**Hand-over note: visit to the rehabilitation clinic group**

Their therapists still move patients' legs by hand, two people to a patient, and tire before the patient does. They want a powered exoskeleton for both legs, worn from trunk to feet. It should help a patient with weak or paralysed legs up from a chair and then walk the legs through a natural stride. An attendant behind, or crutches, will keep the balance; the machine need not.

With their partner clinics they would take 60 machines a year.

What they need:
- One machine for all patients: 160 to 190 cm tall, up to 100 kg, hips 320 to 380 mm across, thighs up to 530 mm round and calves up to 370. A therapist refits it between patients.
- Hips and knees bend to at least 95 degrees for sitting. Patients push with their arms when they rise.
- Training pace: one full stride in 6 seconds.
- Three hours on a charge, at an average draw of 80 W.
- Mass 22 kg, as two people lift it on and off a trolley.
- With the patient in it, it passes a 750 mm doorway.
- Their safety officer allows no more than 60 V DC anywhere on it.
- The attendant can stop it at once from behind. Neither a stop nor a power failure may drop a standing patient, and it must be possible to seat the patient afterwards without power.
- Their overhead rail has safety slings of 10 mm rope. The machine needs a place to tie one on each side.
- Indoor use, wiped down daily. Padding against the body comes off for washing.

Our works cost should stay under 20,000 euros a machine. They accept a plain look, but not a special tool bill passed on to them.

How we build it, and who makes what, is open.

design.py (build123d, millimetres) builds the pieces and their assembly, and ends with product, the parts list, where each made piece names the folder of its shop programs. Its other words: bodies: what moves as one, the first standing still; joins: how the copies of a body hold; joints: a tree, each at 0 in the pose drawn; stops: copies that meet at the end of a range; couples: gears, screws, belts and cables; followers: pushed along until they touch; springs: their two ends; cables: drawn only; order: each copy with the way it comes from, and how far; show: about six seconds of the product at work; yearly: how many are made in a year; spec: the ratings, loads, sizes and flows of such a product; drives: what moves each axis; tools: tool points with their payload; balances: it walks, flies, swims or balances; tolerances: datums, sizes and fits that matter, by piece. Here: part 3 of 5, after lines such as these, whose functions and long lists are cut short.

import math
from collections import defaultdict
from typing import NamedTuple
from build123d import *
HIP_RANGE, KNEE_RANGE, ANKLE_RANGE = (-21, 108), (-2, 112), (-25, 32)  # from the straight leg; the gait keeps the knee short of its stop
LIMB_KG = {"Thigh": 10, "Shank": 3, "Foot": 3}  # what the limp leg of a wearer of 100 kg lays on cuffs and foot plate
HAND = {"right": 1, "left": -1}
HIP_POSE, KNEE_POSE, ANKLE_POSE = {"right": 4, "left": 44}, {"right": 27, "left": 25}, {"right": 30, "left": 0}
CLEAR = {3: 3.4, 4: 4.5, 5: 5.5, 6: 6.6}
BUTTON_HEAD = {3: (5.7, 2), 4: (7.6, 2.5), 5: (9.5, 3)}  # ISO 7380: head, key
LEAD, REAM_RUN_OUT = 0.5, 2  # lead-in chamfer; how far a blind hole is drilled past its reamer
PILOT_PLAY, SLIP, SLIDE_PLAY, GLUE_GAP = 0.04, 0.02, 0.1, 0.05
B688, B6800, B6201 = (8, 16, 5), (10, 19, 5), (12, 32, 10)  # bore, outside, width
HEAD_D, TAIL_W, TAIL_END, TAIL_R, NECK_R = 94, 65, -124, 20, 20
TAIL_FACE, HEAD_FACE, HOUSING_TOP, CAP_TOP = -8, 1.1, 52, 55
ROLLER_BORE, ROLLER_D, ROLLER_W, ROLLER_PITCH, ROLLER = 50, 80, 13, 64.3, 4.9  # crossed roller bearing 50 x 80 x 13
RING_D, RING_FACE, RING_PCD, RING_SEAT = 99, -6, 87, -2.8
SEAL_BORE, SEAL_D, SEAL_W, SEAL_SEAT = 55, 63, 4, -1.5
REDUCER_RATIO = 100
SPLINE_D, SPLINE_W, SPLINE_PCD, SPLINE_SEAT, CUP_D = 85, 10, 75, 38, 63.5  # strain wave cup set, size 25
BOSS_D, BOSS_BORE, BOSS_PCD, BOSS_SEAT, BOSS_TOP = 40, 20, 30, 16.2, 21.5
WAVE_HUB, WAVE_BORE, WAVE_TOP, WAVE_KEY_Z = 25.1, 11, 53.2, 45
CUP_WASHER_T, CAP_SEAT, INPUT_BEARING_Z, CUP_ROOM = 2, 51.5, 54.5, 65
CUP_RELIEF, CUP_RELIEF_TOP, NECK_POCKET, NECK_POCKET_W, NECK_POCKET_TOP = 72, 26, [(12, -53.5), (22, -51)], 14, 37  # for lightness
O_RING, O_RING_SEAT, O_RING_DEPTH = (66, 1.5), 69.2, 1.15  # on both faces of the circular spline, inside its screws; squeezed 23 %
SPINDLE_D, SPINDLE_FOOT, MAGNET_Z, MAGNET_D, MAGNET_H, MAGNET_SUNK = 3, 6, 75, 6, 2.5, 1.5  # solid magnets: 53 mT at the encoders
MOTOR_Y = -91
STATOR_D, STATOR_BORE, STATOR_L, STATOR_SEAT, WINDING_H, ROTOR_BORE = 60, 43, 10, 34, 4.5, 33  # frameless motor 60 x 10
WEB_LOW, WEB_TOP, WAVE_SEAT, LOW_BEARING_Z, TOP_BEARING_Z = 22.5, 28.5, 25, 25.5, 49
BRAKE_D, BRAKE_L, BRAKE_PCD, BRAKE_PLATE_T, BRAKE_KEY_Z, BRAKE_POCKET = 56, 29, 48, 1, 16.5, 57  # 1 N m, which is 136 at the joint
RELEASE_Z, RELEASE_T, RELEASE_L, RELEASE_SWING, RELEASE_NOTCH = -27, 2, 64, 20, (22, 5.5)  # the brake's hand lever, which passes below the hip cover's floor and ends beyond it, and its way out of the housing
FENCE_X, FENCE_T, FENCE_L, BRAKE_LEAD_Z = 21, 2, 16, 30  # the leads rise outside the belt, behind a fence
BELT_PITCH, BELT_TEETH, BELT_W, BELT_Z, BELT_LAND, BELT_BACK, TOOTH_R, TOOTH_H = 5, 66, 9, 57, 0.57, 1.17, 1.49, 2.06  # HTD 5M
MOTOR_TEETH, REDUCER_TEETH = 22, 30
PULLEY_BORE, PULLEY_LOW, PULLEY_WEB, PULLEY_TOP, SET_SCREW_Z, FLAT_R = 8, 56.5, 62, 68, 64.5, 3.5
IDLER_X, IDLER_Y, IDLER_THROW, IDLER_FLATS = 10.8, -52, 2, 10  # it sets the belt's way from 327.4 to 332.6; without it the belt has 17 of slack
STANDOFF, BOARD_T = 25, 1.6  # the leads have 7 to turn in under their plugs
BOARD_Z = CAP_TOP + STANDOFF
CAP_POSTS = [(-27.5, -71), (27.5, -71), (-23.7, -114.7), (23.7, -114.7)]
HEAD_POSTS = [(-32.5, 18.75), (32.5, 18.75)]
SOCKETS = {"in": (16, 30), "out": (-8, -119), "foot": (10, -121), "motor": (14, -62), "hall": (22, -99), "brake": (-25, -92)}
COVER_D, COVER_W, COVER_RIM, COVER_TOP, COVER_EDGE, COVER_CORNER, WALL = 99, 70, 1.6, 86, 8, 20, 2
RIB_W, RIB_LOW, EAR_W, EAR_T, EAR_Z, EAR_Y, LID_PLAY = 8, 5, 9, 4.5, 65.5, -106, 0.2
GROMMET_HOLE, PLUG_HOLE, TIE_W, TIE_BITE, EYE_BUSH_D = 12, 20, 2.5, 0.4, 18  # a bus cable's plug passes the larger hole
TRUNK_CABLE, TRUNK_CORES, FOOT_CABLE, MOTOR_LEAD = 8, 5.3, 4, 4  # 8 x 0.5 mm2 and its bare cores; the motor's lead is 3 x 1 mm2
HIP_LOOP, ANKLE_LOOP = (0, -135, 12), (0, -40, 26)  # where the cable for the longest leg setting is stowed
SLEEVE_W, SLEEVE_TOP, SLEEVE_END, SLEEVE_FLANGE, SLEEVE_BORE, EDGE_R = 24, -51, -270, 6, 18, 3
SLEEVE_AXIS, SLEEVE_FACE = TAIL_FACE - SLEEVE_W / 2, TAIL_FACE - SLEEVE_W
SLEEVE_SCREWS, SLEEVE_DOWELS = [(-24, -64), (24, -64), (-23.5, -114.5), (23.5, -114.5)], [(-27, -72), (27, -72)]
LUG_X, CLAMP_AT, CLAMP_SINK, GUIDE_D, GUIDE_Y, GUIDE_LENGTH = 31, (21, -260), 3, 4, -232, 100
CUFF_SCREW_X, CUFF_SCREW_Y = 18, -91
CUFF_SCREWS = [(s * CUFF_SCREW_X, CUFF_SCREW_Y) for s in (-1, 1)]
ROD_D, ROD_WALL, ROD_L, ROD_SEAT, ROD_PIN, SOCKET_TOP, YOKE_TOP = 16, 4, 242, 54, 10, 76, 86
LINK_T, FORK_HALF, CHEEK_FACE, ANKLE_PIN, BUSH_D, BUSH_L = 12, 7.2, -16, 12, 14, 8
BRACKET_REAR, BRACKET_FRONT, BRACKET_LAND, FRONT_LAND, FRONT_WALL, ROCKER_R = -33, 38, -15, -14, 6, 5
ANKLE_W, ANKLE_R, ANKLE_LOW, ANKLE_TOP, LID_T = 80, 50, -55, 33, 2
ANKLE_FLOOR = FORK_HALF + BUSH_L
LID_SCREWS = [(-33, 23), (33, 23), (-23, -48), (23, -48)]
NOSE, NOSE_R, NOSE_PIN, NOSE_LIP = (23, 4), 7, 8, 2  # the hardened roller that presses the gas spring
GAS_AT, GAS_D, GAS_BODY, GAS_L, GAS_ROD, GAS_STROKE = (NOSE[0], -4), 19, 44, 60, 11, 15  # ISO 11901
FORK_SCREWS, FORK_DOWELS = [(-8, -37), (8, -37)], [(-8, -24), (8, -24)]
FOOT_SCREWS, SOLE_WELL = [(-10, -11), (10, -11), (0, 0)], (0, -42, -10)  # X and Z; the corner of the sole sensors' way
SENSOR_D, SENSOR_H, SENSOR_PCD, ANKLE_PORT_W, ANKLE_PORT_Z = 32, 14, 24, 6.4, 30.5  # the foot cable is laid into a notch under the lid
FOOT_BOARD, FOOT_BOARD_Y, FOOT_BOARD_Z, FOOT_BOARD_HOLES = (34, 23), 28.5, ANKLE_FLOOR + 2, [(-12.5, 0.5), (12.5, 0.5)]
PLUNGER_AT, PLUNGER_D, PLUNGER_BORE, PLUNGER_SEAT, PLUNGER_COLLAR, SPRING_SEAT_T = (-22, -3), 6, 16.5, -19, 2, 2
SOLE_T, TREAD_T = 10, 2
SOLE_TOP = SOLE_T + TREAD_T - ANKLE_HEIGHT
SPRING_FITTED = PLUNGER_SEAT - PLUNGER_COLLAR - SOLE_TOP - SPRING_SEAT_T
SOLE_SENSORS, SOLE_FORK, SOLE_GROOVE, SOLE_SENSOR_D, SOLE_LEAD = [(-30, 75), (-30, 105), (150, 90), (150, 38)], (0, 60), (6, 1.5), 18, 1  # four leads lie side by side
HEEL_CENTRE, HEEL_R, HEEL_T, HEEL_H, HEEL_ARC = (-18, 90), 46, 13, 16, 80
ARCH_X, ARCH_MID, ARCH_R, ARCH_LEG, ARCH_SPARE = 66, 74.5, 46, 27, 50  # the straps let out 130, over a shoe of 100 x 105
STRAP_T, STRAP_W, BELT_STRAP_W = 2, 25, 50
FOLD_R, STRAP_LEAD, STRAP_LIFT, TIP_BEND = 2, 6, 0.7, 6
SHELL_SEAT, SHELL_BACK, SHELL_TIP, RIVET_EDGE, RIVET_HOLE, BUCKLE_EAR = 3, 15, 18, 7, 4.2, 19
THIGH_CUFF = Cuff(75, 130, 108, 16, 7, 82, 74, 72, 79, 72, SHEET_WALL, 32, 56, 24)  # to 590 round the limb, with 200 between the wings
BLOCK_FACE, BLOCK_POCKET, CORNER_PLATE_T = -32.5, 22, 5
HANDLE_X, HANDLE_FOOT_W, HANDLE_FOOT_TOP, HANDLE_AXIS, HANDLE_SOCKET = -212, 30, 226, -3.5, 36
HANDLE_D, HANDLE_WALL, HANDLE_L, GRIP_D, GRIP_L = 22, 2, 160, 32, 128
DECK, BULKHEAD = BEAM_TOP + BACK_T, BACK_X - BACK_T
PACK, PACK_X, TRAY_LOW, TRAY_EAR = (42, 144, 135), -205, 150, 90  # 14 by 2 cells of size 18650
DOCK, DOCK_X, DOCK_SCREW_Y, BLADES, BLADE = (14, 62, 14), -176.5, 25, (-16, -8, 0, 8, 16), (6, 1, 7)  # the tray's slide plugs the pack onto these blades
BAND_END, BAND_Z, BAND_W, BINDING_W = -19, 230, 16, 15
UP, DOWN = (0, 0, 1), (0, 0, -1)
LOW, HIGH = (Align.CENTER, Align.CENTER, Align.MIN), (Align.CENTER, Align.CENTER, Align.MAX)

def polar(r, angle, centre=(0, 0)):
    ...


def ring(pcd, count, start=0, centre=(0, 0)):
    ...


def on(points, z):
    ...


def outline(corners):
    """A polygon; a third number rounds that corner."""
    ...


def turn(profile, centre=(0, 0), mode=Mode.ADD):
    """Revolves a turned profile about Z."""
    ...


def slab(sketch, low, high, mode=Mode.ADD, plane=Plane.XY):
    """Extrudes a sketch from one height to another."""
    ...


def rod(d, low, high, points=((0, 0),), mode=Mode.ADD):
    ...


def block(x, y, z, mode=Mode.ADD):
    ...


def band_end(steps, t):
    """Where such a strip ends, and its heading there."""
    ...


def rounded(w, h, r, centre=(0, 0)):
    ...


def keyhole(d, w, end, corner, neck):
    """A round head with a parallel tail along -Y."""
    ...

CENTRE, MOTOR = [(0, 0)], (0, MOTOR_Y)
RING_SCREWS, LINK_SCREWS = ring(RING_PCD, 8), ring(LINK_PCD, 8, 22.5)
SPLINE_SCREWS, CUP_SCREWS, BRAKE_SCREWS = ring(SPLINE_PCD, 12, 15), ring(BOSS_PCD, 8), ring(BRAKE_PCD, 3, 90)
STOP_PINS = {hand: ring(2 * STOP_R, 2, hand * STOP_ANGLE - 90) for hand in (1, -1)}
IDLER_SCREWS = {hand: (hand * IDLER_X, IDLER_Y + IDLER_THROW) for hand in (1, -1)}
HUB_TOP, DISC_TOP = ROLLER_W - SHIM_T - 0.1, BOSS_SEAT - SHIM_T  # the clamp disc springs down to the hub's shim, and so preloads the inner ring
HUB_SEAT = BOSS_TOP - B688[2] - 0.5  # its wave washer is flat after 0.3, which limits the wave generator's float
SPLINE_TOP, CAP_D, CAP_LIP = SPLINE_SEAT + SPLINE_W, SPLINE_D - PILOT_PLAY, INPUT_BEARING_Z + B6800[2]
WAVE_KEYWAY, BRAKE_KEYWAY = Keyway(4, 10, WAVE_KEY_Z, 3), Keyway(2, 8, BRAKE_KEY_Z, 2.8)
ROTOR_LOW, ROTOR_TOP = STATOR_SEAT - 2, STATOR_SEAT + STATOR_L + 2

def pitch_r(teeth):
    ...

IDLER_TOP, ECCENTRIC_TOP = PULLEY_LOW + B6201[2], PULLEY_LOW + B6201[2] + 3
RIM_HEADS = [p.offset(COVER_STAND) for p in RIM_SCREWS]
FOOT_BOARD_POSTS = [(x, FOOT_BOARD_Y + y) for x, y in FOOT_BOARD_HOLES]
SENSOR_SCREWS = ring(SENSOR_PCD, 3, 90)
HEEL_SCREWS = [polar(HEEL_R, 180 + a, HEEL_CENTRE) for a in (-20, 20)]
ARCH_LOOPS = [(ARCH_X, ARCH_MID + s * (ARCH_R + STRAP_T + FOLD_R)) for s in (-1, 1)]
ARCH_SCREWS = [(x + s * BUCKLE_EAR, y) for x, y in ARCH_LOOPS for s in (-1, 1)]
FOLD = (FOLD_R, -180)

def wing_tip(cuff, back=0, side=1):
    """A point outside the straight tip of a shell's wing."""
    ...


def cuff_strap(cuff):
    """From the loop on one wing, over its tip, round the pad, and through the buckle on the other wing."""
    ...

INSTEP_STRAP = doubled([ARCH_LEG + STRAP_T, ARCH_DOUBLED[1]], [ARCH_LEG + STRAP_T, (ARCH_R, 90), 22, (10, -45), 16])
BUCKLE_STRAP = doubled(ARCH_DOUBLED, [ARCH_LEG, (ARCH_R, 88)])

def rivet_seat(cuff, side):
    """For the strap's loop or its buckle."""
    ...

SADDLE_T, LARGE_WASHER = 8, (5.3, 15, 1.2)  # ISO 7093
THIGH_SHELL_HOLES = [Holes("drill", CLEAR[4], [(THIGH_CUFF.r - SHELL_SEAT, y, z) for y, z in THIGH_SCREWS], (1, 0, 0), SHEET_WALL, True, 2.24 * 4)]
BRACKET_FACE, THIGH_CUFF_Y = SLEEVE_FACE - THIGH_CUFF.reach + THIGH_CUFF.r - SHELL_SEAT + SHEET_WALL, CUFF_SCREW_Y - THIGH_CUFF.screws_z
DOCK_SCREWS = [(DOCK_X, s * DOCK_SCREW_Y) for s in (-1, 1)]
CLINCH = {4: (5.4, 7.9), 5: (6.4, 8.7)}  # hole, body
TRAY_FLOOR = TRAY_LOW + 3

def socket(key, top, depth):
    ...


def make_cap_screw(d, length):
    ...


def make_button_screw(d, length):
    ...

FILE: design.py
def make_sunk_screw(d, length):
    with BuildPart() as screw:
        turn([(0, -length), (d, -length, 0.1 * d), (d, -0.62 * d), (2.24 * d, 0), (0, 0)])
        socket(BUTTON_HEAD[d][1], 0, 0.44 * d)
    return screw.part


def make_set_screw(d, length):
    with BuildPart() as screw:
        turn([(0, -length), (d, -length, 0.12 * d), (d, 0), (0, 0)])
        socket(d / 2, 0, max(2, 0.39 * length))
    return screw.part


def make_ring(bore, d, low, high, edge=0.0):
    """Washers, pins, inserts and magnets."""
    lead = (edge,) if edge else ()
    with BuildPart() as part:
        turn([(bore, low), (d, low, *lead), (d, high, *lead), (bore, high)])
    return part.part


def make_nut(d, flats, high):
    with BuildPart() as nut:
        with BuildSketch():
            RegularPolygon(flats / 2, 6, major_radius=False)
            Circle(d / 2, mode=Mode.SUBTRACT)
        extrude(amount=high)
    return nut.part


def make_inner_ring(size):
    bore, d, w = size
    land = bore + 0.32 * (d - bore)
    with BuildPart() as part:
        turn([(bore, 0), (land, 0), (land, w / 2 - 1), (land - 1, w / 2), (land, w / 2 + 1), (land, w), (bore, w)])
    return part.part


def make_outer_ring(size):
    """With its balls and seals."""
    bore, d, w = size
    inner, race = bore + 0.32 * (d - bore) + 0.1, d - 0.3 * (d - bore)
    with BuildPart() as part:
        turn([(inner, 0.3), (race, 0.3), (race, 0), (d, 0, 0.2), (d, w, 0.2), (race, w), (race, w - 0.3), (inner, w - 0.3), (inner, w / 2 + 1), (inner - 1, w / 2), (inner, w / 2 - 1)])
    return part.part


def make_crossed_roller_outer_ring():
    p, h, c = ROLLER_PITCH + 0.5, ROLLER * 0.707, ROLLER_W / 2
    with BuildPart() as part:
        turn([(p, 0), (ROLLER_D, 0, 0.6), (ROLLER_D, ROLLER_W, 0.6), (p, ROLLER_W), (p, c + h), (p + 2 * h, c), (p, c - h)])
    return part.part


def make_crossed_roller_inner_ring():
    """The row of rollers is one ridge on it."""
    p, h, c = ROLLER_PITCH, ROLLER * 0.707, ROLLER_W / 2
    with BuildPart() as part:
        turn([(ROLLER_BORE, 0, 0.6), (p - 0.5, 0), (p - 0.5, c - h), (p, c - h), (p + 2 * h, c), (p, c + h), (p - 0.5, c + h), (p - 0.5, ROLLER_W), (ROLLER_BORE, ROLLER_W, 0.6)])
    return part.part


def make_lip_seal():
    low = SEAL_SEAT - SEAL_W
    with BuildPart() as seal:
        turn([(SEAL_BORE + 1.5, low), (SEAL_D, low), (SEAL_D, SEAL_SEAT, 0.4), (SEAL_D - 2.6, SEAL_SEAT), (SEAL_D - 2.6, low + 1.3), (SEAL_BORE + 3, low + 1.3),
              (SEAL_BORE + 2, SEAL_SEAT - 0.4), (SEAL_BORE - 0.3, SEAL_SEAT - 0.9)])
    return seal.part


def make_o_ring():
    with BuildPart() as cord:
        Torus(sum(O_RING) / 2, O_RING[1] / 2)
    return cord.part


def make_circular_spline():
    with BuildPart() as spline:
        turn([(CUP_D + 0.1, SPLINE_SEAT), (SPLINE_D, SPLINE_SEAT, 0.8), (SPLINE_D, SPLINE_TOP, 0.8), (CUP_D + 0.1, SPLINE_TOP)])
        rod(CLEAR[4], SPLINE_SEAT, SPLINE_TOP, SPLINE_SCREWS, Mode.SUBTRACT)
    return spline.part


def make_flexspline():
    d, low = CUP_D - 0.4, BOSS_SEAT
    with BuildPart() as cup:
        turn([(BOSS_BORE, low), (BOSS_D, low), (BOSS_D, low + 0.4), (d - 6, low + 0.4), (d - 0.8, low + 3), (d - 0.8, SPLINE_SEAT - 0.8), (d, SPLINE_SEAT), (d, SPLINE_TOP),
              (d - 2.3, SPLINE_TOP), (d - 2.3, low + 3.4), (d - 6.9, low + 1.1), (BOSS_D, low + 1.1), (BOSS_D, BOSS_TOP), (BOSS_BORE, BOSS_TOP)])
        rod(CLEAR[4], low, BOSS_TOP, CUP_SCREWS, Mode.SUBTRACT)
    return cup.part


def make_wave_generator():
    top, balls = SPLINE_TOP - 0.3, 52
    with BuildPart() as plug:
        turn([(WAVE_BORE, SPLINE_SEAT, 0.4), (60.3, SPLINE_SEAT), (60.3, top), (balls + 3.5, top), (balls + 3.5, top - 2), (balls - 3.5, top - 2), (balls - 3.5, top),
              (WAVE_HUB, top), (WAVE_HUB, WAVE_TOP), (WAVE_BORE, WAVE_TOP)])
        block((0, WAVE_BORE / 2 + 1.8), (-WAVE_KEYWAY.w / 2, WAVE_KEYWAY.w / 2), (SPLINE_SEAT, WAVE_TOP), Mode.SUBTRACT)
    return plug.part


def make_key(key):
    with BuildPart() as part:
        with BuildSketch(Plane.YZ.offset(key.floor)):
            with Locations((0, key.z)):
                SlotOverall(key.length, key.w, rotation=90)
        extrude(amount=key.w)
    return part.part


def make_wave_washer(d, bore, high, t=0.2):
    wave = lambda r: Edge.make_spline([(*polar(r, a), (high - t) / 2 * (1 + polar(1, 3 * a)[0])) for a in range(0, 360, 10)], periodic=True)
    with BuildPart() as washer:
        extrude(Face.make_surface_from_curves(wave(bore / 2), wave(d / 2)), amount=t, dir=UP)
    return washer.part


WINDING_TOP = STATOR_SEAT + STATOR_L + WINDING_H


def make_motor_stator():
    """The stack with its potted windings, and the Hall sensors' board over half of them."""
    outer, inner, top = STATOR_D - 3.6, STATOR_BORE + 2.6, STATOR_SEAT + STATOR_L
    with BuildPart() as stator:
        turn([(STATOR_BORE + 3, WINDING_TOP), (STATOR_D - 5, WINDING_TOP), (STATOR_D - 5, WINDING_TOP + 1.2), (STATOR_BORE + 3, WINDING_TOP + 1.2)])
        block((-STATOR_D, STATOR_D), (0, STATOR_D), (top, HOUSING_TOP), Mode.SUBTRACT)
        turn([(STATOR_BORE, STATOR_SEAT), (inner, STATOR_SEAT), (inner, STATOR_SEAT - WINDING_H, 1.3), (outer, STATOR_SEAT - WINDING_H, 1.3), (outer, STATOR_SEAT), (STATOR_D, STATOR_SEAT),
              (STATOR_D, top), (outer, top), (outer, WINDING_TOP, 1.3), (inner, WINDING_TOP, 1.3), (inner, top), (STATOR_BORE, top)])
    return stator.part


def make_motor_rotor():
    outer = STATOR_BORE - 1.2
    with BuildPart() as rotor:
        turn([(ROTOR_BORE, ROTOR_LOW, 0.3), (outer, ROTOR_LOW), (outer, ROTOR_TOP), (ROTOR_BORE, ROTOR_TOP, 0.3)])
        with Locations((0, 0, ROTOR_LOW)):
            with PolarLocations(outer / 2, 20):
                Box(4, 0.5, ROTOR_TOP - ROTOR_LOW, align=LOW, mode=Mode.SUBTRACT)  # between the magnets
    return rotor.part


def make_brake_plate():
    """The steel face on which the brake's disc rubs."""
    with BuildPart() as plate:
        rod(BRAKE_D, 0, BRAKE_PLATE_T)
        rod(16, 0, BRAKE_PLATE_T, mode=Mode.SUBTRACT)
        rod(CLEAR[3], 0, BRAKE_PLATE_T, BRAKE_SCREWS, Mode.SUBTRACT)
    return plate.part


def make_brake_body():
    """Coil and armature, hanging from the mounting face on three sleeves."""
    with BuildPart() as body:
        turn([(15, -BRAKE_L), (BRAKE_D, -BRAKE_L, 0.5), (BRAKE_D, -8.15), (BRAKE_D - 1, -8.15), (BRAKE_D - 1, -5.15), (15, -5.15)])
        rod(5.5, -6, 0, BRAKE_SCREWS)
        rod(3.2, -BRAKE_L, 0, BRAKE_SCREWS, Mode.SUBTRACT)
        slab(keyhole(22.2, 19, -BRAKE_D, 1, 1), RELEASE_Z, RELEASE_Z + RELEASE_T + SLIDE_PLAY, Mode.SUBTRACT)
    return body.part


def make_brake_lever():
    """Turned aside, it lifts the armature on ramps and stays in a detent: the joint then bends without power, and the wearer can be seated."""
    with BuildPart() as lever:
        slab(keyhole(22, 8, -RELEASE_L, 0.5, 5), RELEASE_Z, RELEASE_Z + RELEASE_T)
        rod(15, RELEASE_Z, RELEASE_Z + RELEASE_T, mode=Mode.SUBTRACT)
        slab(rounded(8, 12, 1, (0, RELEASE_Z + 6)), RELEASE_L - RELEASE_T, RELEASE_L, plane=Plane.XZ)
    return lever.part


def make_brake_rotor():
    with BuildPart() as rotor:
        turn([(B688[0], -10), (14, -10), (14, -5), (40.5, -5), (40.5, 0), (B688[0], 0)])
        block((0, B688[0] / 2 + 1), (-BRAKE_KEYWAY.w / 2, BRAKE_KEYWAY.w / 2), (-10, 0), Mode.SUBTRACT)
    return rotor.part


# the belt's wheels, anticlockwise: centre and pitch radius, which is negative for the idler on its back
WHEELS = [((0, 0), pitch_r(REDUCER_TEETH)), (MOTOR, pitch_r(MOTOR_TEETH)), ((IDLER_X, IDLER_Y), -B6201[1] / 2 - BELT_BACK)]


def belt_wraps():
    """For each wheel: centre, radius, and the angles of the belt's outward normal as it arrives and leaves."""
    leaves = [math.degrees(math.atan2(b[1] - a[1], b[0] - a[0]) - math.acos((ra - rb) / math.dist(a, b))) for (a, ra), (b, rb) in zip(WHEELS, WHEELS[1:] + WHEELS[:1])]
    return [(centre, r, leaves[k - 1], leaves[k - 1] + (leaves[k] - leaves[k - 1]) % math.copysign(360, r)) for k, (centre, r) in enumerate(WHEELS)]


def belt_line(offset):
    wraps, edges = belt_wraps(), []
    for (centre, r, start, end), (ahead, r_ahead, arrives, _) in zip(wraps, wraps[1:] + wraps[:1]):
        edges += [Edge.make_three_point_arc(*[polar(r + offset, a, centre) for a in (start, (start + end) / 2, end)]),
                  Edge.make_line(polar(r + offset, end, centre), polar(r_ahead + offset, arrives, ahead))]
    return edges


def belt_teeth():
    """The middle of each round tooth."""
    pitch_line, tooth_line = belt_line(0), belt_line(TOOTH_R - TOOTH_H - BELT_LAND)
    step, along, teeth = sum(e.length for e in pitch_line) / BELT_TEETH, 1, []
    for edge, path in zip(pitch_line, tooth_line):
        while along < edge.length:
            teeth.append(path @ (along / edge.length))
            along += step
        along -= edge.length
    return teeth


def pulley_angle(centre, teeth, toward):
    """Turns a pulley so that it meshes, with its set screw nearly along toward."""
    tooth = min(belt_teeth(), key=lambda p: math.dist((p.X, p.Y), polar(pitch_r(teeth), toward + 180, centre)))
    angle, step = math.degrees(math.atan2(tooth.Y - centre[1], tooth.X - centre[0])), 360 / teeth
    return angle + step * round((toward - angle) / step)


def make_timing_belt():
    with BuildPart() as belt:
        slab(Face(Wire(belt_line(BELT_BACK))), -BELT_W / 2, BELT_W / 2)
        slab(Face(Wire(belt_line(-BELT_LAND))), -BELT_W / 2, BELT_W / 2, Mode.SUBTRACT)
        rod(2 * TOOTH_R, -BELT_W / 2, BELT_W / 2, [(p.X, p.Y) for p in belt_teeth()])  # without their root fillets
    return belt.part


STANDOFF_THREAD = 6


def make_standoff():
    with BuildPart() as standoff:
        with BuildSketch():
            RegularPolygon(2.75, 6, major_radius=False, rotation=30)
        extrude(amount=STANDOFF)
        rod(3, -STANDOFF_THREAD, 0)
        rod(3, STANDOFF - STANDOFF_THREAD, STANDOFF, mode=Mode.SUBTRACT)
    return standoff.part


def make_grommet(hole=GROMMET_HOLE, blind=False):
    """Its lip presses on the wall, and its boot grips the cable."""
    bore, boot = (0, 5) if blind else (TRUNK_CABLE, 9)
    with BuildPart() as grommet:
        turn([(bore, -WALL - 1.5), (hole + 3, -WALL - 1.5, 0.6), (hole + 3, 0.4 - WALL), (hole, -WALL), (hole, 0), (hole + 4, 0), (hole + 4, 2, 0.6), (hole + 1, 2), (TRUNK_CABLE + 2, boot), (bore, boot)])
    return grommet.part


def make_eye_bush():
    """It lines the eye for an overhead safety sling."""
    with BuildPart() as bush:
        turn([(14, -CORNER_PLATE_T), (EYE_BUSH_D, -CORNER_PLATE_T, 0.5), (EYE_BUSH_D, 0), (24, 0), (24, 2.5, 1), (14, 2.5, 2)])
    return bush.part


LEVER_STUD = 20


def make_cam_lever():
    """Shut: its thrust washer bears on z = 0 and its lever lies along -Y."""
    side = outline([(6, 3, 3), (6, 15, 5.5), (-8, 15, 10), (-32, 9, 1.5), (-32, 5, 1.5), (-9, 8, 4), (-5, 3, 2)])
    with BuildPart() as lever:
        rod(6, -LEVER_STUD, 0)
        rod(10.5, 0, 4)
        slab(side, -5.2, 5.2, plane=Plane.YZ.shift_origin((0, 0, 0.5)))
        with Locations(Location((0, 0, 9.5), (0, 90, 0))):
            Cylinder(3.5, 15)
    return lever.part

def make_flanged_bush():
    with BuildPart() as bush:
        turn([(ANKLE_PIN + 0.06, -BUSH_L), (BUSH_D, -BUSH_L, 0.4), (BUSH_D, 0), (20, 0), (20, 1), (ANKLE_PIN + 0.06, 1, 0.3)])
    return bush.part


def make_gas_spring_body():
    with BuildPart() as body:
        turn([(0, 0), (GAS_D, 0, LEAD), (GAS_D, GAS_BODY, LEAD), (GAS_ROD + SLIDE_PLAY, GAS_BODY), (GAS_ROD + SLIDE_PLAY, 8), (0, 8)])
    return body.part


def make_angle_sensor():
    with BuildPart() as sensor:
        turn([(0, -SENSOR_H), (SENSOR_D, -SENSOR_H, 1), (SENSOR_D, 0), (0, 0)])
        rod(3, -7, 0, SENSOR_SCREWS, Mode.SUBTRACT)
    return sensor.part


def make_rivet(grip):
    with BuildPart() as rivet:
        turn([(0, -grip - 2.4), (7, -grip - 2.4, 2), (7, -grip), (4, -grip), (4, 0), (7, 0), (7, 2.4, 2), (0, 2.4)])
    return rivet.part


def make_lever_buckle():
    """The strap runs along Y under its toothed cam; two ears take rivets or stitches."""
    half = STRAP_W / 2 + 2.5
    with BuildPart() as buckle:
        slab(rounded(2 * BUCKLE_EAR + 9, 13, 4), 0, STRAP_T)
        slab(outline([(-11, 0), (11, 0), (11, 8, 2), (4, 13, 4), (-20, 17, 1), (-21, 14, 1), (-11, 9, 2)]), -half, half, plane=Plane.YZ)
        block((-STRAP_W / 2 - 0.3, STRAP_W / 2 + 0.3), (-12, 12), (0, STRAP_T), Mode.SUBTRACT)
        block((-STRAP_W / 2, STRAP_W / 2), (-2, 2), (STRAP_T - 0.5, STRAP_T))  # the cam's teeth
        block((-8, 8), (2, 12), (9, 15), Mode.SUBTRACT)  # release tab
        rod(RIVET_HOLE, 0, STRAP_T, [(-BUCKLE_EAR, 0), (BUCKLE_EAR, 0)], Mode.SUBTRACT)
    return buckle.part


def make_strap_loop():
    """A bar along X on two riveted ears."""
    half, bar_z = STRAP_W / 2 + 0.5, STRAP_T + FOLD_R
    with BuildPart() as loop:
        slab(rounded(2 * BUCKLE_EAR + 9, 10, 4), 0, STRAP_T)
        block((-half - 2, half + 2), (-FOLD_R, FOLD_R), (0, bar_z + FOLD_R))
        block((-half, half), (-6, 6), (0, bar_z + FOLD_R), Mode.SUBTRACT)
        with Locations(Location((0, 0, bar_z), (0, 90, 0))):
            Cylinder(FOLD_R - 0.05, 2 * half + 2)
        rod(RIVET_HOLE, 0, STRAP_T, [(-BUCKLE_EAR, 0), (BUCKLE_EAR, 0)], Mode.SUBTRACT)
    return loop.part


def make_strap_slider(w):
    """The strap's end is sewn round its middle bar, which lies along Z, and the strap's run is threaded under it."""
    window = 2 * (FOLD_R + STRAP_T)
    with BuildPart() as slider:
        Box(STRAP_LEAD + 2, window + 3, w + 6)
        Box(STRAP_LEAD + 2, window, w + 0.6, mode=Mode.SUBTRACT)
        Cylinder(FOLD_R, w + 2)
    return slider.part


def make_belt_buckle():
    """The girth strap turns round its bar, which lies along Z; its toothed cam bites the other strap against the floor."""
    half = BELT_STRAP_W / 2 + 1
    with BuildPart() as buckle:
        slab(rounded(48, 11, 4, (16, 0)), -half - 3, half + 3)
        block((-9, 14), (-6, 6), (-half, half), Mode.SUBTRACT)
        block((14, 41), (-3, 6), (-half, half), Mode.SUBTRACT)
        slab(outline([(8, 3), (22, 2.5), (29, -2.5, 4), (36, 1, 2), (34, 5, 2), (8, 5)]), -half, half)
        rod(2 * FOLD_R, -half, half)
        block((-6, 0), (-FOLD_R, FOLD_R), (-half, half))
    return buckle.part


def make_band_ring():
    with BuildPart() as square:
        slab(rounded(BAND_W + 6, BAND_W + 6, 3), 0, 3)
        slab(rounded(BAND_W, BAND_W, 1), 0, 3, Mode.SUBTRACT)
    return square.part


def make_tape(length, w, t):
    with BuildPart() as tape:
        Box(length, w, t, align=LOW)
    return tape.part


def make_cable_tie(d):
    """Drawn tight on a cable, it stops at the wall and takes a pull off the plug."""
    with BuildPart() as tie:
        rod(d + 2, -TIE_W, 0)
        block((d / 2, d / 2 + 3.6), (-2.5, 2.5), (-TIE_W, 0))
        rod(d - TIE_BITE, -TIE_W, 0, mode=Mode.SUBTRACT)
    return tie.part


def make_cam_buckle():
    with BuildPart() as buckle:
        slab(rounded(34, BELT_STRAP_W + 8, 4), 0, 11)
        chamfer(buckle.edges().group_by(Axis.Z)[-1], 2.5)
        block((-17, 17), (-BELT_STRAP_W / 2 - 1, BELT_STRAP_W / 2 + 1), (2, 5), Mode.SUBTRACT)
    return buckle.part


def make_handle_grip():
    end = HANDLE_L - HANDLE_SOCKET
    with BuildPart() as grip:
        with BuildSketch(Plane.XZ):
            with BuildLine():
                Polyline((GRIP_D / 2 - 2, 5), (GRIP_D / 2 + 3, 3), (GRIP_D / 2 + 3, 0), (HANDLE_D / 2 - 0.3, 0), (HANDLE_D / 2 - 0.3, end), (0, end), (0, GRIP_L), (GRIP_D / 2 - 5, GRIP_L))
                RadiusArc((GRIP_D / 2 - 5, GRIP_L), (GRIP_D / 2 - 1, end), 4)
                ThreePointArc((GRIP_D / 2 - 1, end), (GRIP_D / 2 + 0.5, GRIP_L / 2), (GRIP_D / 2 - 2, 5))
            make_face()
        revolve(axis=Axis.Z)
    return grip.part


def make_battery_pack():
    with BuildPart() as pack:
        slab(rounded(PACK[0], PACK[1], 8), 0, PACK[2])
        chamfer(pack.edges().filter_by(Plane.XY), 1.5)
        with Locations(*[(PACK[0] / 2, y, DECK + DOCK[2] / 2 - TRAY_FLOOR) for y in BLADES]):  # its contacts lie sunk, out of a finger's reach
            Box(2 * BLADE[0], BLADE[1], BLADE[2] + 2, mode=Mode.SUBTRACT)
    return pack.part


def make_battery_connector():
    with BuildPart() as connector:
        slab(rounded(*DOCK[:2], 2), 0, DOCK[2])
        with Locations(*[(-(DOCK[0] + BLADE[0]) / 2, y, DOCK[2] / 2) for y in BLADES]):
            Box(*BLADE)
        rod(4, 0, 8, [(0, y) for _, y in DOCK_SCREWS], Mode.SUBTRACT)
    return connector.part


THUMB_STUD = 50


def make_thumb_screw():
    with BuildPart() as screw:
        turn([(0, -THUMB_STUD), (5, -THUMB_STUD, 0.5), (5, 0), (10, 0), (10, 7.5), (20, 7.5, 0.5), (20, 15, 1), (0, 15)])
    return screw.part


def make_clinch_nut(d):
    hole, body = CLINCH[d]
    with BuildPart() as nut:
        turn([(d, -0.9), (hole, -0.9), (hole, 0), (body, 0), (body, 2), (d, 2)])
    return nut.part


def make_panel_nut(d, flats, high):
    with BuildPart() as nut:
        with BuildSketch(Plane.XY.offset(-WALL)):
            RegularPolygon(flats / 2, 6, major_radius=False)
            Circle(d / 2, mode=Mode.SUBTRACT)
        extrude(amount=-high)
    return nut.part


BUTTON_TABS, LAMP_TABS, INLET_PINS = on(ring(8, 2), -33), on(ring(3, 2), -23), on(ring(6.5, 3, 90), -16.5)


def make_push_button_body():
    with BuildPart() as body:
        turn([(0, -26), (14, -26), (14, -15), (16, -15), (16, 0), (18, 0), (18, 2, 0.8), (12.2, 2), (12.2, -3.1), (0, -3.1)])
        with Locations(*BUTTON_TABS, (0, 0, BUTTON_TABS[0][2])):
            Box(0.5, 2.8, 7, align=LOW)
    return body.part


def make_lamp():
    with BuildPart() as lamp:
        turn([(0, -18), (8, -18), (8, 0), (10, 0), (10, 1.5, 0.5), (5, 1.5), (5, 3, 1), (0, 3)])
        with Locations(*LAMP_TABS):
            Box(0.5, 2, 5, align=LOW)
    return lamp.part


def make_charging_socket():
    """Its flange lies behind the wall and its nut in front."""
    with BuildPart() as inlet:
        turn([(0, -12), (14, -12), (14, -WALL - 2.5), (19, -WALL - 2.5), (19, -WALL), (16, -WALL), (16, 11.5 - WALL), (13.2, 11.5 - WALL), (13.2, 0), (0, 0)])
        with Locations(*INLET_PINS):
            Cylinder(1, 23, align=LOW)
    return inlet.part


def make_dust_cap():
    with BuildPart() as cap:
        turn([(15.6, 3), (19, 3), (19, 13 - WALL, 1), (0, 13 - WALL), (0, 11.5 - WALL), (15.6, 11.5 - WALL)])
    return cap.part


def make_stop_button_body():
    with BuildPart() as body:
        turn([(0, -9.5), (16, -9.5), (16, 0), (20, 0), (20, 5, 1), (13.4, 5), (13.4, 0), (0, 0)])
    return body.part


def make_stop_button_head():
    with BuildPart() as head:
        rod(30, 13, 27)
        fillet(head.edges().group_by(Axis.Z)[-1], 7)
        rod(13.1, 4, 13)
    return head.part


def make_stop_button_contacts():
    with BuildPart() as contacts:
        slab(rounded(20, 20, 2), -15.5, -9.5)
        with Locations((0, 0, -15.5)):
            with GridLocations(8.8, 0, 2, 1):
                Box(8.5, 17.8, 12.5, align=HIGH)
            with GridLocations(8.8, 13.3, 2, 2):
                Box(2.8, 0.5, 18.5, align=HIGH)
    return contacts.part


def make_main_switch():
    with BuildPart() as switch:
        Box(19, 12.7, 11, align=HIGH)
        Box(21, 15, 2, align=LOW)
        slab(outline([(-8.3, 2), (8.3, 2), (8.3, 5.1), (-8.3, 3)]), -5, 5, plane=Plane.XZ)
        with GridLocations(7, 0, 2, 1):
            Box(0.8, 4.8, 17.1, align=HIGH)
    return switch.part


SCREWS = {
    "Ring screw, thread lock": ("ISO4762", 3, 10), "Idler screw, thread lock": ("ISO7380", 4, 25), "Brake screw, thread lock": ("ISO7380", 3, 35),
    "Reducer screw, thread lock": ("ISO4762", 4, 20), "Ankle cuff screw, thread lock": ("ISO7380", 5, 40), "Frame screw, thread lock": ("ISO4762", 5, 16),
    "Guide screw, thread lock": ("ISO4762", GUIDE_D, 6), "Deck screw, thread lock": ("ISO4762", 5, 12), "Handle screw, thread lock": ("ISO4762", 5, 20),
    "Clamp screw": ("ISO4762", 6, 20), "Pulley set screw, thread lock": ("ISO4026", 3, 6), "Foot screw, thread lock": ("ISO10642", 5, 20),
    "Board screw": ("ISO7380", 3, 6), "Cover screw": ("ISO10642", 3, 8), "Long cover screw": ("ISO10642", 3, 10), "Cover lid screw": ("ISO10642", 3, 6), "Lid screw, thread lock": ("ISO7380", 3, 8),
    "Strap screw, thread lock": ("ISO7380", 4, 12), "Loop screw, thread lock": ("ISO7380", 4, 6), "Case screw": ("ISO7380", 4, 10), "Heel screw, thread lock": ("ISO7380", 4, 20),
    "Corner screw, thread lock": ("ISO7380", 5, 16), "Cuff screw, thread lock": ("ISO7380", 5, 16), "Bar screw, thread lock": ("ISO7380", 5, 20),
    "Gusset screw, thread lock": ("ISO4762", 5, 40), "Sunk screw, thread lock": ("ISO10642", 4, 12),
    "Spring set screw, thread lock": ("ISO4026", 8, 6), "Cover rim screw": ("ISO10642", 3, 6), "Yoke cap screw, thread lock": ("ISO7380", 3, 6)}


def make_screw(name):
    standard, d, length = SCREWS[name]
    return {"ISO4762": make_cap_screw, "ISO7380": make_button_screw, "ISO10642": make_sunk_screw, "ISO4026": make_set_screw}[standard](d, length)


# ================================================================ where everything sits, and in what order it goes on
PLACES, BODIES = defaultdict(list), defaultdict(list)
JOINS, JOINTS, STOPS, COUPLES, DRIVES, FOLLOWERS, SPRINGS, CABLES, TOOLS = ([] for _ in range(9))
HERE, ALONG, AGAINST = Location(), (0, 1, 0), (0, -1, 0)
OVER, ON_END = Rot(0, 180, 0), Rot(-90, 0, 0)  # turned face down; with its Z along Y


def at(points, z, attitude=HERE):
    return [Pos(x, y, z) * attitude for x, y in points]


def facing(origin, z_dir, x_dir=None):
    return Plane(origin=origin, x_dir=x_dir, z_dir=z_dir).location


def behind(port):
    """Against the inner face of its grommet."""
    return facing(port.origin - port.z_dir * (WALL + 1.5), port.z_dir, UP)


def loop_leg(side, above=0):
    """Where the stowed loop runs straight. Its tie is a knot on the cable, which meets the grommet after 100 are drawn out."""
    bend = 3 * TRUNK_CABLE
    return side * bend, HIP_LOOP[1], HIP_LOOP[2] + bend + above


class Bench:
    """Pieces that are put together in one frame, in the order in which they go on."""

    def __init__(self, name, frame, body, steps=None):
        self.name, self.frame, self.body, self.steps = name, frame, body, [] if steps is None else steps

    def within(self, place=HERE, body=None):
        """The same job, in another frame or on another body."""
        return Bench(self.name, self.frame * place, body or self.body, self.steps)

    def aside(self, name, place=HERE, body=None):
        """A group that is built by itself first."""
        return Bench(name, self.frame * place, body or self.body)

    def point(self, p):
        return [round(v, 4) for v in (self.frame * Pos(*p)).position]

    def way(self, d):
        return [round(v, 6) for v in ((self.frame * Pos(*d)).position - self.frame.position).normalized()]

    def stay(self, p, d):
        """A point on a cable's way."""
        return [self.body, self.point(p), self.way(d)]

    def lay(self, piece, place=HERE):
        PLACES[piece].append(self.frame * place)
        BODIES[self.body].append(f"{piece}-{len(PLACES[piece])}")
        return BODIES[self.body][-1]

    def step(self, names, way=None, travel=0, **words):
        self.steps.append({"put": names, **({"from": self.way(way), "travel": travel} if way else {}), **words})

    def put(self, piece, place=HERE, way=None, travel=0, join=None, **words):
        names = [self.lay(piece, p) for p in (place if isinstance(place, list) else [place])]
        self.step(names, way, travel, **words)
        JOINS.extend([name, *join] for name in names if join)
        return names if isinstance(place, list) else names[0]

    def drive_in(self, piece, places, travel=40, join=None):
        """Screws and the like, each along its own axis."""
        rows = defaultdict(list)
        for place in places:
            rows[tuple(round(v, 6) for v in place.z_axis.direction)].append(place)
        return [name for way, row in rows.items() for name in self.put(piece, row, way, travel, join)]

    def fit(self, group, way=None, travel=0, **words):
        self.steps.append({"group": group.name, "steps": group.steps})
        self.step([f"@{group.name}"], way, travel, **words)

    def bearing(self, name, place, way, travel, turning):
        """The outer ring is on this body, the inner ring on the turning one."""
        rings = [self.lay(f"{name} outer ring", place), self.within(body=turning).lay(f"{name} inner ring", place)]
        self.step(rings, way, travel)
        return rings

    def joint(self, name, kind, parent, p, axis, span=None, **words):
        JOINTS.append({"name": name, "type": kind, "on": parent, "moves": self.body, "at": self.point(p), "axis": self.way(axis), **({"range": list(span)} if span else {}), **words})

    def setting(self, name, parent, p, axis, span, lock, stop, **words):
        """A slide that is set by hand and clamped."""
        self.joint(name, "slide", parent, p, axis, span, holds_by=lock, **words)
        STOPS.extend({"joint": name, "at": end, "between": stop} for end in span)


def cable(d, *through, finish="black rubber"):
    CABLES.append({"d": d, "finish": finish, "through": list(through)})


def less(span, drawn):
    return [end - drawn for end in span]


def seated(side):
    return {f"{side} hip": 90 - HIP_POSE[side], f"{side} knee": 90 - KNEE_POSE[side]}


MESHED = [pulley_angle(centre, teeth, toward) for centre, teeth, toward in (((0, 0), REDUCER_TEETH, 90), (MOTOR, MOTOR_TEETH, -90))]


def fit_output(b, out, hand):
    """Output bearing, seal, stop pins, hub and flexspline."""
    b.bearing("Crossed roller bearing", HERE, DOWN, 30, out.body)
    bearing_ring = b.put("Bearing ring", HERE, DOWN, 20)
    b.drive_in("Ring screw, thread lock", at(RING_SCREWS, RING_SEAT, OVER))
    b.put("Lip seal", HERE, DOWN, 20, (bearing_ring, "press"))
    stop_pin, _ = b.put("Stop pin", at(STOP_PINS[hand], 0), DOWN, 20, (bearing_ring, "press"))
    hub = out.put("Output hub", HERE, DOWN, 40)
    out.put("Friction shim", Pos(0, 0, HUB_TOP), UP, 50)
    out.put("Clamp disc", HERE, UP, 50)
    out.put("Friction shim", Pos(0, 0, DISC_TOP), UP, 50)
    flexspline = out.put("Flexspline", HERE, UP, 50)
    out.put("Cup washer", Pos(0, 0, BOSS_TOP), UP, 50)
    out.drive_in("Reducer screw, thread lock", at(CUP_SCREWS, BOSS_TOP + CUP_WASHER_T), 60)
    spindle = out.put("Encoder spindle", HERE, UP, 60, (hub, "glue"))
    out.put("Wave washer", Pos(0, 0, HUB_SEAT), UP, 70)
    return flexspline, spindle, stop_pin


def fit_reducer(b, fast, out):
    """Circular spline, wave generator on its shaft, and the input cap."""
    b.put("O-ring", Pos(0, 0, SPLINE_SEAT - O_RING_DEPTH / 2), UP, 30)
    b.put("Circular spline", HERE, UP, 50)
    plug = fast.aside(f"{fast.body} shaft")
    shaft = plug.put("Input shaft")
    plug.put("Wave generator key", HERE, (1, 0, 0), 10, (shaft, "press"))  # keys sit in P9 keyways, drawn at size
    generator = plug.put("Wave generator", HERE, UP, 40)
    plug.put("Shaft spacer", HERE, UP, 25)
    plug.within(body=b.body).bearing("Bearing 6800", Pos(0, 0, INPUT_BEARING_Z), UP, 20, fast.body)
    plug.within(body=out.body).bearing("Bearing 688", Pos(0, 0, BOSS_TOP - B688[2]), DOWN, 20, fast.body)
    b.fit(plug, UP, 70)
    lid = b.aside(f"{fast.body} cap")
    lid.put("Input cap")
    lid.put("O-ring", Pos(0, 0, SPLINE_TOP + O_RING_DEPTH / 2), DOWN, 10)
    b.fit(lid, UP, 40)
    b.drive_in("Reducer screw, thread lock", at(SPLINE_SCREWS, CAP_SEAT), 50)
    return generator, shaft


def fit_motor(b, spin, housing):
    """Stator, rotor on its shaft, and the motor cap."""
    b.put("Wave washer", Pos(*MOTOR, WAVE_SEAT), UP, 60)
    stator = b.put("Motor stator", Pos(*MOTOR) * Rot(0, 0, 90), UP, 60, (housing, "glue"))
    armature = spin.aside(f"{spin.body} shaft")
    shaft = armature.put("Motor shaft")
    rotor = armature.put("Motor rotor", HERE, DOWN, 40, (shaft, "glue"))
    for z, way in ((LOW_BEARING_Z, DOWN), (TOP_BEARING_Z, UP)):
        armature.within(body=b.body).bearing("Bearing 688", Pos(0, 0, z), way, 35, spin.body)
    b.fit(armature, UP, 70)
    b.put("Motor cap", HERE, UP, 40)
    return stator, rotor, shaft


def fit_brake(b, spin, shaft):
    face = Pos(*MOTOR, WEB_LOW - BRAKE_PLATE_T)
    b.put("Brake plate", face, DOWN, 40)
    spin.put("Brake key", join=(shaft, "press"), path=[[3 * v for v in spin.way((1, 0, 0))], [40 * v for v in spin.way(DOWN)]])
    release = b.within(face * Rot(0, 0, -RELEASE_SWING / 2), f"{b.name} brake lever")
    pair = [release.lay("Brake lever"), b.lay("Brake body", face)]
    b.step([*pair, spin.lay("Brake rotor", Pos(0, 0, face.position.Z))], DOWN, 40)
    release.joint(release.body, "hinge", b.body, (0, 0, RELEASE_Z + RELEASE_T / 2), UP, (0, RELEASE_SWING), holds_by=pair)
    b.drive_in("Brake screw, thread lock", [face * p for p in at(BRAKE_SCREWS, -BRAKE_L, OVER)], 50)
    (x0, y0), (x1, y1), outside = *NECK_POCKET, -TAIL_W / 2 - 2
    cable(1.5, b.stay((-4, MOTOR_Y + BRAKE_D / 2, 0), ALONG), b.stay((-x0, y0, 10), UP), b.stay((-x1 - 4, y1, BRAKE_LEAD_Z), (-1, 0, 0)), b.stay((outside - 2, y1 - 5, BRAKE_LEAD_Z), AGAINST),
          b.stay((outside, MOTOR_Y + 6, HOUSING_TOP), UP), b.stay((*SOCKETS["brake"], BOARD_Z - 1), UP), finish="red silicone")


def build_drive(b, name, above, hand, axis, span):
    """One joint's drive, up to its board's standoffs. The housing moves with the link below."""
    fast_angle, spin_angle = (90 + hand * (angle - 90) for angle in MESHED)
    fast, spin = b.within(Rot(0, 0, fast_angle), f"{name} input"), b.within(Pos(*MOTOR) * Rot(0, 0, spin_angle), f"{name} rotor")
    housing = b.put("Drive housing")
    out = Bench(b.name, above.frame, above.body, b.steps)
    flexspline, spindle, stop_pin = fit_output(b, out, hand)
    generator, input_shaft = fit_reducer(b, fast, out)
    stator, rotor, shaft = fit_motor(b, spin, housing)
    fit_brake(b, spin, shaft)
    wheels = []
    for bench, wheel, seat in ((spin, "Motor pulley", shaft), (fast, "Reducer pulley", input_shaft)):
        wheels.append(bench.put(wheel, HERE, UP, 25, (seat, "glue")))  # retaining compound, as the torque reverses at every step
        bench.drive_in("Pulley set screw, thread lock", [facing((FLAT_R + 6, 0, SET_SCREW_Z), (1, 0, 0))], 30)
    belt = b.put("Timing belt", Pos(0, 0, BELT_Z + BELT_W / 2) * (HERE if hand > 0 else OVER), in_place="wound")  # endless, and slipped over the flanges before the idler goes in
    idler = b.aside(f"{name} tensioner", Pos(hand * IDLER_X, IDLER_Y))
    post = idler.put("Idler eccentric")
    roller, race = idler.within(body=f"{name} idler").bearing("Idler roller", Pos(0, 0, PULLEY_LOW), UP, 20, b.body)
    JOINS.append([race, post, "press"])
    b.fit(idler, (hand, 0, 0), 50)
    b.drive_in("Idler screw, thread lock", at([IDLER_SCREWS[hand]], ECCENTRIC_TOP))
    spin.put("Encoder magnet", Pos(0, 0, MAGNET_Z), UP, 10, (shaft, "glue"))
    cup = out.put("Magnet cup", HERE, UP, 10, (spindle, "glue"))
    out.put("Encoder magnet", Pos(0, 0, MAGNET_Z), UP, 10, (cup, "glue"))
    b.drive_in("Board standoff", at(CAP_POSTS + HEAD_POSTS, CAP_TOP))
    notch = FENCE_X + FENCE_T + 3
    for d, y, plug, way in ((MOTOR_LEAD, MOTOR_Y + 2, "motor", ALONG), (2, MOTOR_Y - 4, "hall", UP)):
        cable(d, b.stay((notch, y, WINDING_TOP + 1), UP), b.stay((notch, y, PULLEY_TOP - 3), UP), b.stay((*SOCKETS[plug], BOARD_Z - 0.6 * d), way), finish="red silicone")

    b.joint(name, "hinge", above.body, (0, 0, 0), axis, span)
    fast.joint(fast.body, "hinge", b.body, (0, 0, WAVE_KEY_Z), axis)
    spin.joint(spin.body, "hinge", b.body, (0, 0, STATOR_SEAT), axis)
    idler.within(body=f"{name} idler").joint(f"{name} idler", "hinge", b.body, (0, 0, PULLEY_WEB), axis)
    COUPLES.extend([{"follows": fast.body, "drive": name, "ratio": REDUCER_RATIO, "between": [generator, flexspline], "unit": True},
                    {"follows": spin.body, "drive": fast.body, "ratio": REDUCER_TEETH / MOTOR_TEETH, "between": wheels, "belt": belt},
                    {"follows": f"{name} idler", "drive": fast.body, "between": [roller, wheels[1]], "belt": belt, "crossed": True}])
    DRIVES.append({"joint": name, "by": [stator, rotor], "rated": 47, "peak": 131, "speed": 176, "brake": True})  # 0.5 and 1.4 N m, 4000 rpm, 136 to 1, 69 % efficient
    return stop_pin


def close_drive(b, joint, heads, ears, ports, spare_port, ties, sleeve_piece):
    """Cover, board, cables and lid, and the sleeve on the housing's back."""
    hood = b.aside(f"{b.name} cover")
    shell = hood.put(f"{joint} cover")
    hood.drive_in("Insert M3", [p.offset(-WALL - 2 * LID_PLAY).location for p in ears], 10, (shell, "press"))
    b.fit(hood, UP, 90)
    b.drive_in("Cover screw", [p.location for p in heads[:2]])
    b.drive_in("Long cover screw" if joint == "Hip" else "Cover screw", [p.location for p in heads[2:]])  # the hip cover stands further off its housing's tail
    b.drive_in("Cover rim screw", [p.location for p in RIM_HEADS])
    b.put("Drive board", Pos(0, 0, BOARD_Z + BOARD_T) * OVER, UP, 20)
    b.drive_in("Board screw", at(CAP_POSTS + HEAD_POSTS, BOARD_Z + BOARD_T))
    b.put("Cable tie", ties, in_place="tied")
    b.put(f"{joint} lid", HERE, UP, 40)
    b.drive_in("Cover lid screw", [p.location for p in ears])
    b.drive_in("Grommet", [port.location for port in ports], 20, (shell, "snap"))
    b.drive_in("Blind grommet", [spare_port.location], 20, (shell, "snap"))
    b.put("Dowel pin", at(SLEEVE_DOWELS, TAIL_FACE - SLEEVE_FLANGE), DOWN, 30, (BODIES[b.body][0], "press"))
    sleeve = b.put(sleeve_piece, HERE, DOWN, 30)
    b.drive_in("Frame screw, thread lock", at(SLEEVE_SCREWS, TAIL_FACE - SLEEVE_FLANGE, OVER))
    return sleeve


def doubled_places(spec, leaves):
    """Of a doubled strap and its slider; leaves is where it comes off its loop's bar."""
    start = leaves * band_end(spec.steps[:spec.steps.index(FOLD) + 1], STRAP_T).inverse()
    return start, start * Pos(STRAP_LEAD / 2 + 1, -FOLD_R)


def thread_strap(b, piece, spec, leaves):
    start, slider = doubled_places(spec, leaves)
    webbing = b.put(piece, start, in_place="threaded")
    b.put("Strap slider", slider, join=(webbing, "sew"), along=webbing)
    return webbing


def stick(b, base, patches, piece, place, way, travel):
    """A pad on self-adhesive hook and loop patches."""
    names = b.drive_in("Hook and loop patch", patches, 5, (base, "glue"))
    pad = b.put(piece, place, way, travel)
    JOINS.extend([pad, name, "glue"] for name in names)
    return pad


def build_cuff(link, kind, cuff, centre):
    """Shell, loop, buckle and strap; the pad follows once the shell is screwed on."""
    b = link.aside(f"{link.body} cuff", facing(centre, ALONG, UP))
    shell = b.put(f"{kind} shell")
    fixed, buckled = (rivet_seat(cuff, side).location for side in (1, -1))
    b.drive_in("Strap loop", [fixed])
    b.drive_in("Lever buckle", [buckled])
    b.drive_in("Rivet" if cuff is THIGH_CUFF else "Long rivet", [seat * Pos(s * BUCKLE_EAR, 0, STRAP_T) for seat in (fixed, buckled) for s in (-1, 1)])
    thread_strap(b, f"{kind} strap", cuff_strap(cuff), Pos(*polar(STRAP_T, cuff.wing, wing_tip(cuff, RIVET_EDGE))) * Rot(0, 0, cuff.wing + 90))
    return b, shell


def pad_cuff(link, frame, kind, cuff, shell):
    b = Bench(link.name, frame, link.body, link.steps)
    patches = [facing((cuff.r - SHELL_SEAT, 0, s * cuff.shell_high / 4), (-1, 0, 0), UP) for s in (-1, 1)]
    pad = stick(b, shell, patches, f"{kind} pad", HERE, UP if kind == "Ankle" else DOWN, cuff.high)
    b.put(f"{kind} tongue", Pos(0, cuff.flat / 2 + cuff.r - cuff.thick + 0.5) * Rot(0, 0, 180), (1, 0, 0), 8, (pad, "glue"))


def fit_cuff(link, kind, cuff):
    b, shell = build_cuff(link, kind, cuff, (0, CUFF_SCREW_Y - cuff.screws_z, SLEEVE_FACE - cuff.reach))
    if cuff is THIGH_CUFF:
        Bench(b.name, link.frame, b.body, b.steps).put("Thigh bracket", HERE, UP, 20)
        b.drive_in("Sunk screw, thread lock", [facing(mouth, (-1, 0, 0)) for mouth in THIGH_SHELL_HOLES[0].mouths])
        link.fit(b, DOWN, 30)
        link.drive_in("Cuff screw, thread lock", at(CUFF_SCREWS, BRACKET_FACE, OVER))
    else:
        link.fit(b, DOWN, 30)
        link.drive_in("Large washer", at(CUFF_SCREWS, SLEEVE_FACE - SADDLE_T, OVER), 30)
        link.drive_in("Cuff screw, thread lock", at(CUFF_SCREWS, SLEEVE_FACE - SADDLE_T - LARGE_WASHER[2], OVER))
    TOOLS.append({"on": shell, "at": b.point((cuff.r - SHELL_SEAT, 0, 0)), "payload_kg": LIMB_KG[kind]})
    pad_cuff(link, b.frame, kind, cuff, shell)


def fit_rod(b, piece, axis, socket_piece):
    tube = b.put(piece, facing((0, ROD_SEAT, axis), ALONG, DOWN), ALONG, 40, (socket_piece, "press"))  # into the warmed socket
    b.put("Spring pin", Pos(0, ROD_SEAT + ROD_PIN, axis), UP, 30, (socket_piece, "press"))  # spring pins and plastic bushes are drawn as fitted
    return tube


def dress_sole(sole, plate, hand):
    """Sensors, tread, heel stop and instep strap."""
    handed = lambda points: [(hand * x, y) for x, y in points]
    sole.put("Sole sensor", at(handed(SOLE_SENSORS), 0), DOWN, 10, (plate, "glue"))
    sole.put("Tread", Pos(0, 0, -TREAD_T) if hand > 0 else OVER, DOWN, 10, (plate, "glue"))
    sole.put("Heel stop", at(handed([HEEL_CENTRE]), SOLE_T, Rot(0, 0, 90 - 90 * hand)), UP, 20)
    sole.drive_in("Heel screw, thread lock", at(handed(HEEL_SCREWS), SOLE_T + HEEL_H))
    bar = SOLE_T + STRAP_T + FOLD_R
    top, (outer, inner) = bar + ARCH_LEG, handed(ARCH_LOOPS)
    sole.drive_in("Strap loop", at([outer, inner], SOLE_T), 15)
    sole.drive_in("Loop screw, thread lock", at(handed(ARCH_SCREWS), SOLE_T + STRAP_T), 15)
    under = thread_strap(sole, "Buckle strap", BUCKLE_STRAP, facing((outer[0], outer[1] + FOLD_R, bar), (-1, 0, 0), UP))
    over = thread_strap(sole, "Instep strap", INSTEP_STRAP, facing((inner[0], inner[1] - FOLD_R, bar), (1, 0, 0), UP))
    buckle = sole.put("Lever buckle", Pos(hand * ARCH_X, ARCH_MID - 11, top + ARCH_R + STRAP_T) * Rot(0, 0, 180), UP, 40, (under, "sew"))
    JOINS.append([buckle, over, "clamp"])
    sole.put("Instep pad", facing((hand * ARCH_X, ARCH_MID, top), (1, 0, 0), ALONG), (hand, 0, 0), 60, (under, "glue"))


def build_foot(link, side):
    """From the sole to the shank rod."""
    hand = HAND[side]
    b = link.aside(f"{side} lower leg", Rot(0, 0, hand * ANKLE_POSE[side]), f"{side} foot")
    bracket = b.put(f"Heel bracket {side}")
    b.put("Ankle bush", Pos(0, 0, -FORK_HALF), UP, 30, (bracket, "press"))
    b.put("Dowel pin", at(FORK_DOWELS, FORK_HALF - 10), UP, 30, (bracket, "press"))
    calf, pressed = b.within(Pos(hand * GAS_AT[0], SOLE_TOP, GAS_AT[1]) * ON_END), NOSE[1] - (Rot(0, 0, -ANKLE_POSE[side]) * Pos(*NOSE)).position.Y
    piston = calf.within(body=f"{side} gas spring")
    gas_spring = [piston.lay("Gas spring rod", Pos(0, 0, -pressed)), calf.lay("Gas spring body")]
    calf.step(gas_spring, DOWN, 70)
    pusher = b.within(Pos(hand * PLUNGER_AT[0], 0, PLUNGER_AT[1]), f"{side} plunger")
    bore, spring_foot = pusher.within(Pos(0, SOLE_TOP) * ON_END, b.body), SOLE_TOP + SPRING_SEAT_T
    plunger = pusher.put("Ankle plunger", ON_END, AGAINST, 70)
    spring = bore.put("Ankle spring", Pos(0, 0, SPRING_SEAT_T), DOWN, 50)
    bore.put("Spring seat", HERE, DOWN, 10)
    sole = b.within(Pos(0, SOLE_TOP - SOLE_T) * ON_END)
    plate = sole.put(f"Foot plate {side}", HERE, DOWN, 20)
    sole.drive_in("Foot screw, thread lock", at([(x, -z) for x, z in FOOT_SCREWS], 0, OVER))
    bore.drive_in("Spring set screw, thread lock", at(CENTRE, -6, OVER), 15)
    dress_sole(sole, plate, hand)
    TOOLS.append({"on": plate, "at": sole.point((hand * ARCH_X / 2, ARCH_MID, SOLE_T)), "payload_kg": LIMB_KG["Foot"]})

    stem = link.aside(f"{side} ankle link")
    rocker = stem.put("Ankle link", HERE if hand > 0 else OVER)
    pin = stem.put("Ankle pin", Pos(0, 0, -15), UP, 40, (rocker, "press"))
    stem.put("Encoder magnet", Pos(0, 0, 15), UP, 10, (pin, "glue"))
    roller = stem.put("Nose roller", Pos(hand * NOSE[0], NOSE[1]), UP, 30, (rocker, "press"))
    tube = fit_rod(stem, "Shank rod", 0, rocker)
    b.fit(stem, UP, 40)
    cheek = b.aside(f"{side} ankle housing")
    housing = cheek.put("Ankle housing")
    cheek.put("Ankle bush", Pos(0, 0, FORK_HALF) * OVER, DOWN, 20, (housing, "press"))
    cheek.put("Foot board", Pos(0, FOOT_BOARD_Y, FOOT_BOARD_Z), UP, 30)
    cheek.drive_in("Board screw", at(FOOT_BOARD_POSTS, FOOT_BOARD_Z + BOARD_T))
    b.fit(cheek, UP, 30)
    b.drive_in("Frame screw, thread lock", at(FORK_SCREWS, ANKLE_FLOOR))
    b.put("Foot cable tie", facing(ANKLE_LOOP, (1, 0, 0), ALONG), in_place="tied")
    lid = b.aside(f"{side} ankle lid", Pos(0, 0, ANKLE_TOP))
    lid.put("Ankle lid")
    lid.put("Ankle encoder", HERE, DOWN, 20)
    lid.drive_in("Lid screw, thread lock", at(SENSOR_SCREWS, LID_T))
    b.fit(lid, UP, 30)
    b.drive_in("Lid screw, thread lock", at(LID_SCREWS, ANKLE_TOP + LID_T))

    span, stroke = less(ANKLE_RANGE, ANKLE_POSE[side]), -BRACKET_LAND - ROCKER_R
    b.joint(f"{side} ankle", "hinge", link.body, (0, 0, 0), (0, 0, hand), span, holds_by="load", after=seated(side))
    STOPS.extend({"joint": f"{side} ankle", "at": end, "between": [bracket, rocker]} for end in span)
    piston.joint(piston.body, "slide", b.body, (0, 0, GAS_BODY), DOWN, less((0, GAS_STROKE), round(pressed, 2)))
    FOLLOWERS.append({"joint": piston.body, "between": [gas_spring[0], roller], "toward": -1})
    pusher.joint(pusher.body, "slide", b.body, (0, PLUNGER_SEAT, 0), AGAINST, (0, stroke))
    FOLLOWERS.append({"joint": pusher.body, "between": [plunger, rocker], "toward": -1})
    SPRINGS.append({"copy": spring, "from": [b.body, pusher.point((0, spring_foot, 0))], "to": [pusher.body, pusher.point((0, spring_foot + SPRING_FITTED, 0))]})
    return b, tube
